Hand-over after the visit to the solar installer

They lay framed solar modules on trapezoidal sheet roofs and want a short mounting rail with mid clamps. It bridges two crests and holds two neighbouring modules down at their joint. Each rail should arrive with two clamps in it: one works, the other is a spare. They need 200,000 sets a year, at 7 euros or less ex works.

What it must fit:
- crests at least 22 mm wide, 210 to 350 mm apart
- thin-sheet roof screws, 5.5 mm, with 16 mm sealing washers
- module frames 30 to 50 mm high, all with the same clamp
- the crews' drivers: 6 mm hexagon bits, limited to 10 N m

Targets:
- Rail no longer than 450 mm, for their crates. Module frames no more than 36 mm above the crests. Set no heavier than 900 g.
- Gap between modules 18 to 25 mm. Nothing more than 5 mm above the frames, where it would shade cells and hold snow.
- At least 400 mm² of clamp bearing on top of each frame, as the module makers ask.
- 4 kN of wind uplift at one clamping point, anywhere between the crests, and the same downwards from snow. The roof's own hold is proved for each roof; in 0.63 mm sheet a screw holds about 0.9 kN.
- A clamp goes in by hand from above, anywhere along the rail, even with both ends blocked. It stays put on a 60 degree roof until it is tightened, with no loose pieces to drop.
- One module can be taken out of a finished field from above.
- The roof stays tight at every screw. Life is 25 years outdoors, with no corrosion of the coated sheet under the rail.
- Screws are ISO sizes from stock.

We are an ordinary mounting-hardware firm. We machine, press, bend and weld in house, and have regular suppliers for castings, forgings, plastics, profiles, springs, rubber, fasteners and coatings.

# The design

**What the wind asks of a short rail**

The worst case is uplift with the clamp midway between crests 350 mm apart. I size for 4.5 kN, an eighth above the brief. The bending moment is 4,500 × 350 / 4 = 394 N m. Snow gives the same moment the other way. With the clamp close to one crest, two roof screws take nearly everything, and the flanges are then worst off.

The drivers set the clamp force. An M8 socket head screw takes their 6 mm bit. At 10 N m, with a waxed thread and a torque factor of 0.2, it pulls 10 / (0.2 × 0.008) = 6.25 kN. At 8 N m it pulls 5 kN, above the wind load if that factor holds; at 0.25 it would be only 4 kN. The factor must be measured with the wax and the ribbed washer. I specify 8 to 10 N m.

**Getting a clamp in from above**

A nut slid in from the rail's end fails when the ends are blocked. A foot with legs that click past the lips is quicker, but its toes span 32.2 mm and the mouth is 27 mm, so each leg must bend 2.6 mm. With legs 5.25 mm thick and 17.5 mm long, the strain is 1.5 × 5.25 × 2.6 / 17.5² = 6.7%. Aluminium yields at about 0.35%.

So the foot goes in crosswise, is pressed down 2 mm and turned a quarter clockwise. A spring then lifts its toes into the lips. The foot is 17 mm thick, so it drops through the mouth easily. Two opposite corners of its neck and toes are rounded to pass the rail's sides during the turn.

**A rail with a closed chamber**

The clamp needs a channel 17.5 mm deep. Below it I have 12.5 mm of base, which makes the rail 30 mm high. A solid base would add about 315 mm² of section, or 315 × 385 × 0.0027 = 327 g, and take the set to about 1.1 kg. A closed chamber between two 1.7 mm plates ties the flanges together without that weight.

I estimate the section modulus at 2,310 mm³, so the mid-span stress as a plain beam is 394,000 / 2,310 = 170 MPa. The rail is 6061-T6, which yields at 240 MPa. The softer 6063-T6 yields at about 170 MPa and would have no reserve.

Each flange is 4 mm thick and has five 6 mm holes at each end, 17.5 mm apart. They give spans from 210 to 350 mm. Between two steps the mismatch is at most 8.75 mm; shared by both ends, it puts a screw 4.4 mm off the middle of a 22 mm crest. The rail is 385 mm long, which leaves 17.5 mm beyond the outermost holes.

**Lips that hold the foot's legs apart**

At full torque each toe carries 3.1 kN, about 6.5 mm outside the middle of its leg. Under flat lips, without friction, that bends the leg with 20 N m. Its section modulus is 17 × 5.25² / 6 = 78 mm³, so bending alone would give 260 MPa, which is past yield.

I therefore undercut the lips by 20 degrees. Each toe is then pushed outwards with 3.1 × tan 20° = 1.1 kN, which acts 17.5 mm below the bridge and almost cancels the bending there. Some is left lower down, where the leg flares into the neck. I estimate a peak of 220 MPa there, still to be tested.

**One screw for 20 mm of frame heights**

Several screw lengths would mean several clamps to stock. One M8 × 40 covers the range in 16 turns if the tapped bridge stands high. The bridge is 9.5 mm thick, with its top 17.5 mm above the rail. On a 50 mm frame the screw reaches 2.7 mm beyond it; on a 30 mm frame the tip stops 2.8 mm above the rail's floor. With the bridge's top level with the rail, a 50 mm frame would need a longer screw, and on a 30 mm frame its tip would run into the floor.

The screw must be the fully threaded form. The usual 12 mm of plain shank would meet the bridge on a 30 mm frame, where only 7.8 mm is free under the head.

**A cap that hides the screw head**

On a flat cap, the head and its washer would stand about 12 mm above the frames. I sink the web, so that the wings' crowns are the highest point at 3.5 mm. The web is 5 mm thick.

Two skirts reach down between the frames. They set a 21 mm gap and straddle the foot with 0.4 mm of play on each side. On a 30 mm frame they end 1 mm above the rail, so the frames take the clamp force.

**Holding a slack clamp on the slope**

A plastic holder between the foot's legs stands on the rail's floor, and the spring sits between it and the bridge. The spring is coiled from 1 mm stainless 304 wire, at about 3.1 N/mm. It is 16.5 mm long free and 11.3 mm fitted, which gives 16 N, and 22 N when pressed down. It pushes on lips and floor alike, so even a friction of 0.1 holds 3.2 N. A clamp weighs about 1 N.

The holder's square corners stop the turn about 2 degrees past square. Its barbs keep spring and holder in the foot.

**Processes at this volume**

The price rules out feet and caps milled from bar. Rail, foot and cap are all extruded 6061-T6, sawn to length, so the die forms lips, grooves and skirts at no cost per piece. What remains is drilling, rounding two corners of the foot and tapping it. The dies need rounded corners. Foot and cap are tumbled; the rail's holes and ends are deburred.

The holder is moulded in PA6, in a two-part mould without slides. The pads are die-cut from 2 mm self-adhesive EPDM. One lies under each flange, where the roof screws pierce and squeeze it.

**Bought parts**

These are the ISO 4762 M8 × 40 stainless screw, a ribbed lock washer and a push-on retaining washer. The retaining washer sits under the web and lifts the cap when the screw is backed off.

**Order of assembly**

1. Stick the pads to the rail.
2. Put the spring into the foot from below and snap the holder in after it.
3. Put lock washer, cap and retaining washer on the screw, and run it into the foot.
4. Push the clamps in from the rail's open ends.

**Check against the brief**

- Length: met, 385 mm of 450. Frames above the crests: met, 32 mm of 36 with the pads.
- Mass: met, 770 g of 900. Two strong clamps take about 200 g of it.
- Crests 210 to 350 mm apart: met. The 16 mm sealing washers overhang the flange's 15 mm flat slightly, onto its radii.
- Frames 30 to 50 mm: met. Above 46.5 mm the skirts leave the foot, and only the frames keep the cap square.
- Gap: met, 21 mm in 18 to 25. Height above the frames: met, 3.5 mm of 5.
- Bearing: met, 7.2 × 70 = 504 mm² on each frame for the 400 asked, with the frames laid against the skirts.
- Uplift of 4 kN: to be tested. Under 4.5 kN I estimate 212 MPa at the walls' top corners at mid-span, and 222 MPa at the flange root beside a crest. At 10 N m the skin of the toes' roots yields slightly, so the torque can't go higher. If the tests show lasting bending there, the toes must be made deeper, or the foot of a stronger alloy.
- The roof is weaker than the rail: four screws hold 3.6 kN in 0.63 mm sheet, and two hold only 1.8 kN with the clamp over one crest. That sets the number of rails.
- Snow of 4 kN: to be tested. The rail carries it, but with the clamp over a crest each pad takes about 2 kN on 22 × 23 mm, or 4 MPa. If the pads squeeze out or stay flat, they need a harder rubber.
- Drivers: met, 6 mm socket and 8 to 10 N m.
- Two clamps in each rail: met. The spare has to come out before the modules are laid, the way a clamp goes in.
- Fitting from above, with no loose pieces: met. The widest piece to go in, the holder, is 22 mm across the 27 mm mouth.
- Staying put at 60 degrees: met by the friction sum. A slack clamp slides when pushed low down, but cocks when pushed at the wings.
- Taking out one module: met. Cap and screw lift out; the foot stays, as it can't turn in the gap.
- Tight roof and 25 years: to be tested. The pads keep the rail off the sheet.
- ISO screw from stock: the size is met, but the standard threads an M8 × 40 for only 28 mm. Whether the fully threaded form is stocked has to be asked of the supplier.
- 7 euros: not costed. Sawn profiles, one clamp for all frames and bought fasteners serve it, but suppliers' prices and our own work must be added up before release.

design.py (build123d, millimetres) builds the pieces and their assembly, and ends with product, the parts list, where each made piece names the folder of its shop programs. Its other words: bodies: what moves as one, the first standing still; joins: how the copies of a body hold; joints: a tree, each at 0 in the pose drawn; after: joints that move first; holds_by: the pair that keeps a setting, or hand, or load; flexible: thin and springy; stops: copies that meet at the end of a range; followers: pushed along until they touch; springs: their two ends; order: each copy with the way it comes from, and how far; show: about six seconds of the product at work; stands: false if it is held, hung or bolted down; mounted: what a wall, door or bench holds; comes_out: pulls right out; carries: the load of its use; yearly: how many are made in a year; spec: the ratings, loads, sizes and flows of such a product; turn: leaves its place by turning; tools: tool points with their payload.

FILE: design.py
"""Short solar mounting rail for trapezoidal sheet roofs, with two mid clamps for frames of 30 to 50 mm.

A clamp goes into the rail from above, anywhere: crosswise, pressed down to the floor, and turned a quarter clockwise.
Its spring then lifts the foot's toes into the undercut lips, where they can't turn back.
"""
from math import radians, tan

from build123d import *


ALLOY = "aluminium 6061-T6"
EDGE_R = 0.4  # least corner of an extrusion die

# Rail: z = 0 under the flanges
RAIL_L, RAIL_W, RAIL_H = 385, 80, 30
FLANGE_T, FLANGE_R = 4, 2
ROOT_W, ROOT_H = 2, 3
CHANNEL_W, WALL_T, FLOOR_Z = 40, 3.5, 12.5  # over the walls; top of the raised floor
CHAMBER_W, PLATE_T = 35, 1.7  # a closed chamber under the floor ties the two flanges together
MOUTH_W, LIP_H = 27, 10
STEP_W, STEP_H = 31, 2.5
HOOK_ANGLE = 20  # the lips are undercut, so that a pull can't close the foot's legs
HOLE_D, HOLE_PITCH, HOLE_COUNT = 6, 17.5, 5  # clearance for 5.5 mm thin-sheet roof screws
HOLE_ROWS = 61  # between the two rows

# Sealing strips of self-adhesive EPDM, 40 Shore A, which the roof screws pierce and squeeze
PAD_L, PAD_T, PAD_R = 382, 2, 1
PAD_W = 23  # one under each flange

# Cap: z = 0 under the wings
CAP_L, CAP_W, CAP_H = 70, 37, 32.5
MODULE_GAP, TROUGH_W, TROUGH_DEPTH = 21, 14.5, 9
WING_T, TIP_T, CROWN_X, CROWN_R, SKIRT_T = 3.5, 0.9, 13.5, 14, 1.6
WEB_T = 5
CLEAR_D = 8.5  # clearance hole for M8

# Foot: z = 0 level with the rail's top
FOOT_T = 17
FOOT_W, FOOT_TOP_R, FLARE_H = 22, 1, 2
FOOT_TOP, FOOT_BOTTOM, TOE_CHAMFER = 17.5, -15.5, 1.5  # the top stays clear of the retaining washer on the thinnest frame
BRIDGE_T = 9.5
FORK_W = 11.5  # between the legs
NECK_W, NECK_R = 24.5, 1.5  # between the lips; radius at the toes' roots
RELIEF_H = 9  # two opposite corners of neck and toes are rounded for the quarter turn
GROOVE_DEPTH, GROOVE_H, LATCH_PLAY = 0.8, 4.5, 0.3  # for the holder's barbs
SLIDE_PLAY = 0.4  # a side, in the rail

# Holder, a sprung plunger that stands on the rail's floor: z = 0 under its two bars
HOLDER_L, HOLDER_H = 22, 15  # one end of each bar is cut back for the quarter turn
HOLDER_WALL, HOLDER_PLAY, BAR_R, CORE_R, DRAFT = 1.4, 0.25, 0.5, 0.4, 0.5
SHUT_OFF = 3  # lean of the aprons' inner faces and the arms' edges, along which the mould's halves meet
DECK_T, RIB_H, HOLDER_HOLE = 2, 3, 8.5  # the hole passes the screw's tip
SEAT_W, SEAT_DEPTH = 11.2, 0.8  # for the spring
ARM_W, ARM_T, ARM_Z = 7, 1, 3.5  # snap arms
BARB, BARB_LAND, BARB_H = 0.8, 0.5, 1.8

# Spring, round the screw between the holder and the foot's bridge: 16 N as fitted, 22 N pressed down
SPRING_D, SPRING_WIRE, SPRING_COILS, SPRING_FREE = 10.8, 1, 3, 16.5

# Screw ISO 4762 M8, A2-70, waxed, tightened to 8 to 10 N m
THREAD_D, THREAD_PITCH = 8, 1.25
SCREW_L = 40  # through the bridge on the thickest frame; bought threaded up to the head, as the thinnest needs
HEAD_D, HEAD_H, SOCKET_AF, SOCKET_DEPTH, SCREW_CHAMFER = 13, 8, 6, 4.4, 0.6
WASHER_BORE, LOCK_T = 8.4, 0.8  # ribbed lock washer, as wide as the head
RETAINER_D, RETAINER_T = 14, 0.5  # push-on washer that carries the cap
TAB_W, TAB_BORE = 2, 7.2  # its three tabs catch in the thread

# Setting
CLAMP_XS = (-83, 61.5)
FRAME_H, FRAME_MIN, FRAME_MAX = 43, 30, 50  # from the rail's top to the wings

RAIL_TOP = PAD_T + RAIL_H
CAP_Z = RAIL_TOP + FRAME_H
WEB_TOP = WING_T - TROUGH_DEPTH
WEB_UNDER = WEB_TOP - WEB_T
BRIDGE_Z = FOOT_TOP - BRIDGE_T
HOLDER_Z = FLOOR_Z - RAIL_H
DECK_Y = FORK_W / 2 - HOLDER_PLAY
PRESS = FOOT_BOTTOM - HOLDER_Z  # until the foot stands on the floor
SPRING_Z = HOLDER_Z + HOLDER_H - SEAT_DEPTH
SPRING_L = BRIDGE_Z - SPRING_Z
HOLES = [(end * (RAIL_L / 2 - n * HOLE_PITCH), side * HOLE_ROWS / 2)
         for side in (-1, 1) for end in (-1, 1) for n in range(1, HOLE_COUNT + 1)]


def mirrored(half):
    """The corners (across, up, radius) of a symmetric section, from those of its right half."""
    return half + [(-u, v, r) for u, v, r in reversed(half)]


def hook(y):
    """Height of a lip's underside at y, from the rail's top."""
    return -LIP_H + (y - MOUTH_W / 2) * tan(radians(HOOK_ANGLE))


WALL_IN = CHANNEL_W / 2 - WALL_T
RAIL_SECTION = mirrored([
    (RAIL_W / 2, 0, EDGE_R),  # flange
    (RAIL_W / 2, FLANGE_T, FLANGE_R),
    (CHANNEL_W / 2 + ROOT_W, FLANGE_T, 1.5),
    (CHANNEL_W / 2, FLANGE_T + ROOT_H, 3),  # wall
    (CHANNEL_W / 2, RAIL_H, 1),
    (STEP_W / 2, RAIL_H, 0.8),  # step
    (STEP_W / 2, RAIL_H - STEP_H, EDGE_R),
    (MOUTH_W / 2, RAIL_H - STEP_H, 0.6),  # lip
    (MOUTH_W / 2, RAIL_H - LIP_H, 0.6),
    (WALL_IN, RAIL_H + hook(WALL_IN), 0.6),
    (WALL_IN, FLOOR_Z, EDGE_R),  # floor
])
CHAMBER_SECTION = mirrored([(CHAMBER_W / 2, PLATE_T, 2), (CHAMBER_W / 2, FLOOR_Z - PLATE_T, 2)])

CAP_SECTION = mirrored([
    (MODULE_GAP / 2 - SKIRT_T, WEB_UNDER, 0.8),  # skirt
    (MODULE_GAP / 2 - SKIRT_T, WING_T - CAP_H, 0.7),
    (MODULE_GAP / 2, WING_T - CAP_H, 0.7),
    (MODULE_GAP / 2, 0, EDGE_R),  # wing
    (CAP_W / 2, 0, EDGE_R),
    (CAP_W / 2, TIP_T, EDGE_R),
    (CROWN_X, WING_T, CROWN_R),
    (TROUGH_W / 2, WING_T, EDGE_R),  # trough
    (TROUGH_W / 2, WEB_TOP, 0.6),
])

TURN_R, TOE_Y = MOUTH_W / 2 - SLIDE_PLAY, WALL_IN - SLIDE_PLAY  # what can turn between the lips, and between the walls
GROOVE_Z = HOLDER_Z + ARM_Z - LATCH_PLAY
FOOT_SECTION = mirrored([
    (FORK_W / 2, BRIDGE_Z, EDGE_R),  # window
    (FORK_W / 2, GROOVE_Z + GROOVE_H, 1),  # groove
    (FORK_W / 2 + GROOVE_DEPTH, GROOVE_Z + GROOVE_H - BARB_H, 1),
    (FORK_W / 2 + GROOVE_DEPTH, GROOVE_Z, 0.2),
    (FORK_W / 2, GROOVE_Z, 0.2),
    (FORK_W / 2, FOOT_BOTTOM, 0.8),  # toe
    (TOE_Y - TOE_CHAMFER, FOOT_BOTTOM, 1),
    (TOE_Y, FOOT_BOTTOM + TOE_CHAMFER, 1),
    (TOE_Y, hook(TOE_Y), EDGE_R),
    (NECK_W / 2, hook(NECK_W / 2), NECK_R),  # neck
    (NECK_W / 2, -FLARE_H, 1),
    (FOOT_W / 2, 0, 3),  # leg
    (FOOT_W / 2, FOOT_TOP, FOOT_TOP_R),
])

SLOPE, LEAN = tan(radians(DRAFT)), tan(radians(SHUT_OFF))
APRON_X, DECK_Z = HOLDER_L / 2 - HOLDER_WALL, HOLDER_H - DECK_T
RIB_Z = DECK_Z - RIB_H
CORING_SECTION = mirrored([
    (ARM_W / 2, ARM_Z, 0),  # snap arm
    (ARM_W / 2 + LEAN * (RIB_Z - ARM_Z), RIB_Z, ARM_T),  # rib
    (APRON_X - LEAN * RIB_Z, RIB_Z, CORE_R),  # apron
    (APRON_X, 0, 0),
])


def section(corners):
    with BuildSketch() as sketch:
        with BuildLine():
            FilletPolyline([c[:2] for c in corners], radius=[c[2] for c in corners], close=True)
        make_face()
    return sketch.sketch


def leading_corners(radius):
    """What lies beyond a radius in the two quarters that sweep past the rail's sides in a clockwise turn."""
    with BuildSketch() as corners:
        with PolarLocations(0, 2):
            Rectangle(CHANNEL_W / 2, CHANNEL_W / 2, align=Align.MIN)
        Circle(radius, mode=Mode.SUBTRACT)
    return corners.sketch


def make_rail():
    with BuildPart() as rail:
        with BuildSketch(Plane.YZ):
            add(section(RAIL_SECTION))
            add(section(CHAMBER_SECTION), mode=Mode.SUBTRACT)
        extrude(amount=RAIL_L / 2, both=True)
        with Locations(*HOLES):
            Hole(HOLE_D / 2)
    return rail.part


def make_pad():
    with BuildPart() as pad:
        with BuildSketch():
            RectangleRounded(PAD_L, PAD_W, PAD_R)
        extrude(amount=PAD_T)
    return pad.part


def make_cap():
    with BuildPart() as cap:
        with BuildSketch(Plane.XZ):
            add(section(CAP_SECTION))
        extrude(amount=CAP_L / 2, both=True)
        Hole(CLEAR_D / 2)
    return cap.part


def make_foot():
    with BuildPart() as foot:
        with BuildSketch(Plane.YZ):
            add(section(FOOT_SECTION))
        extrude(amount=FOOT_T / 2, both=True)
        with BuildSketch():  # neck
            add(leading_corners(TURN_R))
        extrude(amount=-RELIEF_H, mode=Mode.SUBTRACT)
        with BuildSketch():  # toes
            add(leading_corners(TOE_Y))
        extrude(amount=FOOT_BOTTOM, mode=Mode.SUBTRACT)
        Hole(THREAD_D / 2)
    return foot.part


def holder_blank():
    """The holder before it is cored: a deck between the foot's legs, and a bar on each side of the foot."""
    with BuildPart() as blank:
        with BuildSketch() as bars:
            Rectangle(HOLDER_L, 2 * TURN_R)
            Rectangle(FOOT_T + 2 * HOLDER_PLAY, MOUTH_W, mode=Mode.SUBTRACT)
            add(leading_corners(TURN_R), mode=Mode.SUBTRACT)
            fillet(bars.vertices(), BAR_R)
        with BuildSketch():  # deck
            Rectangle(HOLDER_L - HOLDER_WALL, 2 * DECK_Y)
        extrude(amount=HOLDER_H, taper=DRAFT)
        with BuildSketch(Plane.YZ):  # barbs
            Polygon((0, 0), (DECK_Y + BARB, 0), (DECK_Y + BARB - SLOPE * (ARM_Z + BARB_LAND), ARM_Z + BARB_LAND),
                    (DECK_Y - SLOPE * (ARM_Z + BARB_H), ARM_Z + BARB_H), (0, ARM_Z + BARB_H), align=None)
            mirror(about=Plane.YZ)
        extrude(amount=ARM_W / 2 + BAR_R, both=True)
        with Locations((0, 0, HOLDER_H)):  # spring seat
            Box(SEAT_W, FORK_W, 2 * SEAT_DEPTH, mode=Mode.SUBTRACT)
    return blank.part


def holder_coring(width):
    """Leaves an apron under each bar, a rib along each edge of the deck and a snap arm below it."""
    with BuildPart() as coring:
        with BuildSketch():  # pocket between the arms
            Rectangle(2 * APRON_X, 2 * (DECK_Y - ARM_T))
        with BuildSketch(Plane.XY.offset(DECK_Z)):
            Rectangle(2 * (APRON_X - LEAN * DECK_Z), 2 * (DECK_Y - ARM_T - SLOPE * DECK_Z))
        loft(ruled=True)
        fillet(coring.edges().group_by(Axis.Z)[-1], CORE_R)
        with BuildSketch(Plane.XZ):  # passage between the aprons
            add(section(CORING_SECTION))
        extrude(amount=width / 2, both=True)
    return coring.part


def make_holder():
    with BuildPart() as holder:
        add(holder_blank())
        add(holder_coring(MOUTH_W), mode=Mode.SUBTRACT)
        Hole(HOLDER_HOLE / 2)
    return holder.part


def make_spring():
    with BuildPart() as spring:
        with BuildSketch():
            Circle(SPRING_D / 2)
            Circle(SPRING_D / 2 - SPRING_WIRE, mode=Mode.SUBTRACT)
        extrude(amount=SPRING_L)
    return spring.part


def make_screw():
    with BuildPart() as screw:
        with BuildSketch():
            Circle(HEAD_D / 2)
        extrude(amount=HEAD_H)
        with BuildSketch():
            Circle(THREAD_D / 2)
        extrude(amount=-SCREW_L)
        rims = screw.edges().filter_by(GeomType.CIRCLE).sort_by(Axis.Z)
        chamfer([rims[0], rims[-1]], SCREW_CHAMFER)
        with BuildSketch(Plane.XY.offset(HEAD_H)):
            RegularPolygon(SOCKET_AF / 2, 6, major_radius=False)
        extrude(amount=-SOCKET_DEPTH, mode=Mode.SUBTRACT)
    return screw.part


def make_lock_washer():
    with BuildPart() as washer:
        with BuildSketch():
            Circle(HEAD_D / 2)
            Circle(WASHER_BORE / 2, mode=Mode.SUBTRACT)
        extrude(amount=LOCK_T)
    return washer.part


def make_retainer():
    with BuildPart() as washer:
        with BuildSketch():
            Circle(RETAINER_D / 2)
            Circle(WASHER_BORE / 2, mode=Mode.SUBTRACT)
            with PolarLocations((TAB_BORE + TAB_W) / 2, 3):
                Rectangle(TAB_W, TAB_W)
        extrude(amount=RETAINER_T)
    return washer.part


if __name__ == "__main__":
    pad, foot, holder, spring, cap = make_pad(), make_foot(), make_holder(), make_spring(), make_cap()
    screw, lock_washer, retainer = make_screw(), make_lock_washer(), make_retainer()
    assembly = Compound(children=[
        Pos(0, 0, PAD_T) * make_rail(),  # Rail-1
        *[Pos(0, side * (RAIL_W - PAD_W) / 2, 0) * pad for side in (-1, 1)],  # Pad
        *[Pos(x, 0, RAIL_TOP) * foot for x in CLAMP_XS],  # Foot
        *[Pos(x, 0, RAIL_TOP + HOLDER_Z) * holder for x in CLAMP_XS],  # Holder
        *[Pos(x, 0, RAIL_TOP + SPRING_Z) * spring for x in CLAMP_XS],  # Spring
        *[Pos(x, 0, CAP_Z) * cap for x in CLAMP_XS],  # Cap
        *[Pos(x, 0, CAP_Z + WEB_TOP + LOCK_T) * screw for x in CLAMP_XS],  # Screw
        *[Pos(x, 0, CAP_Z + WEB_TOP) * lock_washer for x in CLAMP_XS],  # Lock washer
        *[Pos(x, 0, CAP_Z + WEB_UNDER - RETAINER_T) * retainer for x in CLAMP_XS],  # Retaining washer
    ])

CLAMPS = list(enumerate(CLAMP_XS, 1))
UP, DOWN, ALONG = [0, 0, 1], [0, 0, -1], [1, 0, 0]
STROKE = [CAP_H - WING_T - FRAME_H,  # from the skirts on the rail
          FOOT_TOP + SCREW_L - LOCK_T - WEB_TOP - FRAME_H + THREAD_PITCH / 2]  # until the screw has left its thread
CAP_GAP = CLAMP_XS[1] - CLAMP_XS[0] - CAP_W
CLAMP_OUT = (RAIL_L + CAP_W) / 2
RUN = [[-CLAMP_OUT - CLAMP_XS[0], CAP_GAP], [-CAP_GAP, CLAMP_OUT - CLAMP_XS[1]]]  # from the other clamp out of the rail's open end
QUARTER = [-2, 90]  # from the holder's square corners on the lips to crosswise, where the clamp lifts out
# Wind or snow on a rail's one clamping point, for clamp and rail. The roof's own hold on its four screws,
# about 0.9 kN each in 0.63 mm steel sheet, is proved for each roof and sets the number of rails.
DESIGN_LOAD = 4500  # N


def turned(lift):
    """Degrees of the screw for a lift of the cap."""
    return 360 * lift / THREAD_PITCH


product = {
    "name": "Short solar mounting rail with two mid clamps",
    "yearly": 200000,
    "pieces": {
        "Rail": {"folder": "rail", "material": ALLOY, "finish": "aluminium"},
        "Pad": {"folder": "pad", "material": "rubber EPDM", "finish": "black rubber"},
        "Foot": {"folder": "foot", "material": ALLOY, "finish": "aluminium",
                 "threads": [{"male": False, "d": THREAD_D, "pitch": THREAD_PITCH, "from": [0, 0, BRIDGE_Z], "to": [0, 0, FOOT_TOP]}]},
        "Holder": {"folder": "holder", "material": "PA6", "finish": "black plastic", "flexible": True},
        "Spring": {"folder": "spring", "material": "stainless steel 304", "finish": "stainless steel"},
        "Cap": {"folder": "cap", "material": ALLOY, "finish": "aluminium"},
        "Screw": {"bought": f"ISO4762 M8x{SCREW_L} fully threaded", "material": "stainless steel 304", "finish": "stainless steel"},
        "Lock washer": {"bought": "ribbed lock washer S8, 8.4 x 13 x 0.8, A2", "material": "stainless steel 304",
                        "finish": "stainless steel", "grams": 0.5},
        "Retaining washer": {"bought": "push-on retaining washer for M8, 14 x 0.5, polyamide", "material": "PA6",
                             "finish": "black plastic", "grams": 0.06, "flexible": True},
    },
    "bodies": {
        "rail": ["Rail-1", "Pad-1", "Pad-2"],
        **{f"holder {n}": [f"Holder-{n}", f"Spring-{n}"] for n, _ in CLAMPS},
        **{f"foot {n}": [f"Foot-{n}"] for n, _ in CLAMPS},
        **{f"screw {n}": [f"Screw-{n}", f"Lock washer-{n}", f"Retaining washer-{n}"] for n, _ in CLAMPS},
        **{f"cap {n}": [f"Cap-{n}"] for n, _ in CLAMPS},
    },
    "joins": [*([f"Pad-{n}", "Rail-1", "glue"] for n in (1, 2)),
              *([f"Retaining washer-{n}", f"Screw-{n}", "clamp"] for n, _ in CLAMPS)],
    "joints": [joint for n, x in CLAMPS for joint in (
        # The spring keeps a slack clamp in place; pressed down, it is free to slide and to turn
        {"name": f"seat {n}", "type": "turn-slide", "on": "rail", "moves": f"holder {n}", "at": [x, 0, RAIL_TOP], "axis": ALONG,
         "about": UP, "range": {"slide": RUN[n - 1], "turn": QUARTER}, "after": {f"press {m}": -PRESS for m, _ in CLAMPS}, "comes_out": True,
         "holds_by": [f"Foot-{n}", "Rail-1"]},
        {"name": f"press {n}", "type": "slide", "on": f"holder {n}", "moves": f"foot {n}", "at": [x, 0, RAIL_TOP], "axis": UP,
         "range": [-PRESS, 0]},
        {"name": f"turn {n}", "type": "screw", "on": f"foot {n}", "moves": f"screw {n}", "at": [x, 0, RAIL_TOP + FOOT_TOP], "axis": UP,
         "pitch": THREAD_PITCH, "range": [turned(s) for s in STROKE], "comes_out": True},
        # The skirts key the cap on the foot up to 46.5 mm; above that the frames beside it keep it square
        {"name": f"lift {n}", "type": "slide", "on": f"foot {n}", "moves": f"cap {n}", "at": [x, 0, CAP_Z], "axis": UP,
         "range": STROKE, "comes_out": True})],
    "followers": [{"joint": f"lift {n}", "between": [f"Cap-{n}", f"Retaining washer-{n}"], "toward": -1} for n, _ in CLAMPS],
    "springs": [{"copy": f"Spring-{n}", "from": [f"holder {n}", [x, 0, RAIL_TOP + SPRING_Z]],
                 "to": [f"foot {n}", [x, 0, RAIL_TOP + BRIDGE_Z]]} for n, x in CLAMPS],
    "stops": [*({"joint": f"press {n}", "at": at, "between": [f"Foot-{n}", "Rail-1"]} for n, _ in CLAMPS for at in (-PRESS, 0)),
              *({"joint": f"lift {n}", "at": STROKE[0], "between": [f"Cap-{n}", "Rail-1"]} for n, _ in CLAMPS),
              {"joint": "seat 1.slide", "at": CAP_GAP, "between": ["Cap-1", "Cap-2"]},
              {"joint": "seat 2.slide", "at": -CAP_GAP, "between": ["Cap-2", "Cap-1"]}],
    "order": [
        {"put": ["Rail-1"]},
        {"put": ["Pad-1", "Pad-2"], "from": DOWN, "travel": 10},
        *(step for n, x in CLAMPS for step in (
            {"group": f"head {n}", "steps": [
                {"put": [f"Screw-{n}"]},
                {"put": [f"Lock washer-{n}"], "from": DOWN, "travel": 45},
                {"put": [f"Cap-{n}"], "from": DOWN, "travel": 55},
                {"put": [f"Retaining washer-{n}"], "from": DOWN, "travel": 40}]},
            {"group": f"clamp {n}", "steps": [
                {"put": [f"Foot-{n}"]},
                {"put": [f"Spring-{n}"], "from": DOWN, "travel": 30},
                {"put": [f"Holder-{n}"], "from": DOWN, "travel": 20},
                {"put": [f"@head {n}"], "from": UP, "travel": 25}]},
            # In the works the clamps are pushed in from the bare rail's ends
            {"put": [f"@clamp {n}"], "from": [x / abs(x), 0, 0], "travel": CLAMP_OUT - abs(x)})),
    ],
    "show": [
        {"move": {"press 2": -PRESS}, "seconds": 0.3},
        {"move": {"seat 2.turn": QUARTER[1]}, "seconds": 0.8},
        {"move": {"seat 2.turn": 0}, "seconds": 0.8},
        {"move": {"press 2": 0}, "seconds": 0.3},
        {"move": {"seat 1.slide": 60, "seat 2.slide": 30}, "seconds": 1},
        {"move": {f"turn {n}": turned(FRAME_MIN - FRAME_H) for n, _ in CLAMPS}, "seconds": 2},
        {"move": {joint: 0 for n, _ in CLAMPS for joint in (f"turn {n}", f"seat {n}.slide")}, "seconds": 1.3},
    ],
    "stands": False,
    "mounted": ["Rail-1"],
    "carries": [{"on": ["Cap-1"], "newtons": DESIGN_LOAD, "way": UP}],
    "spec": {
        "size": [RAIL_L, RAIL_W, CAP_Z + WING_T],
        "grams": 770,
        "mates": [["Rail-1", "roof screw holes"], ["Pad-1", "trapezoidal sheet crest"], ["Pad-2", "trapezoidal sheet crest"],
                  *([f"Cap-{n}", f"module frame {FRAME_MIN} to {FRAME_MAX}"] for n, _ in CLAMPS)],
        # Cap and screw come out upward between laid modules
        "swap": {"pull": UP, "grip": "Cap-2", "release": "turn 2", "live": False, "tools": True},
        "loads": [{"on": "Rail-1", "newtons": DESIGN_LOAD, "way": DOWN, "at": [0, 0, RAIL_TOP]},
                  {"joint": "turn 1", "newton_metres": 10}],
        "work": [{"drive": "turn 1", "by": "hand", "out": "lift 1", "travel": FRAME_MAX - FRAME_MIN, "newtons": 5000}],
    },
}
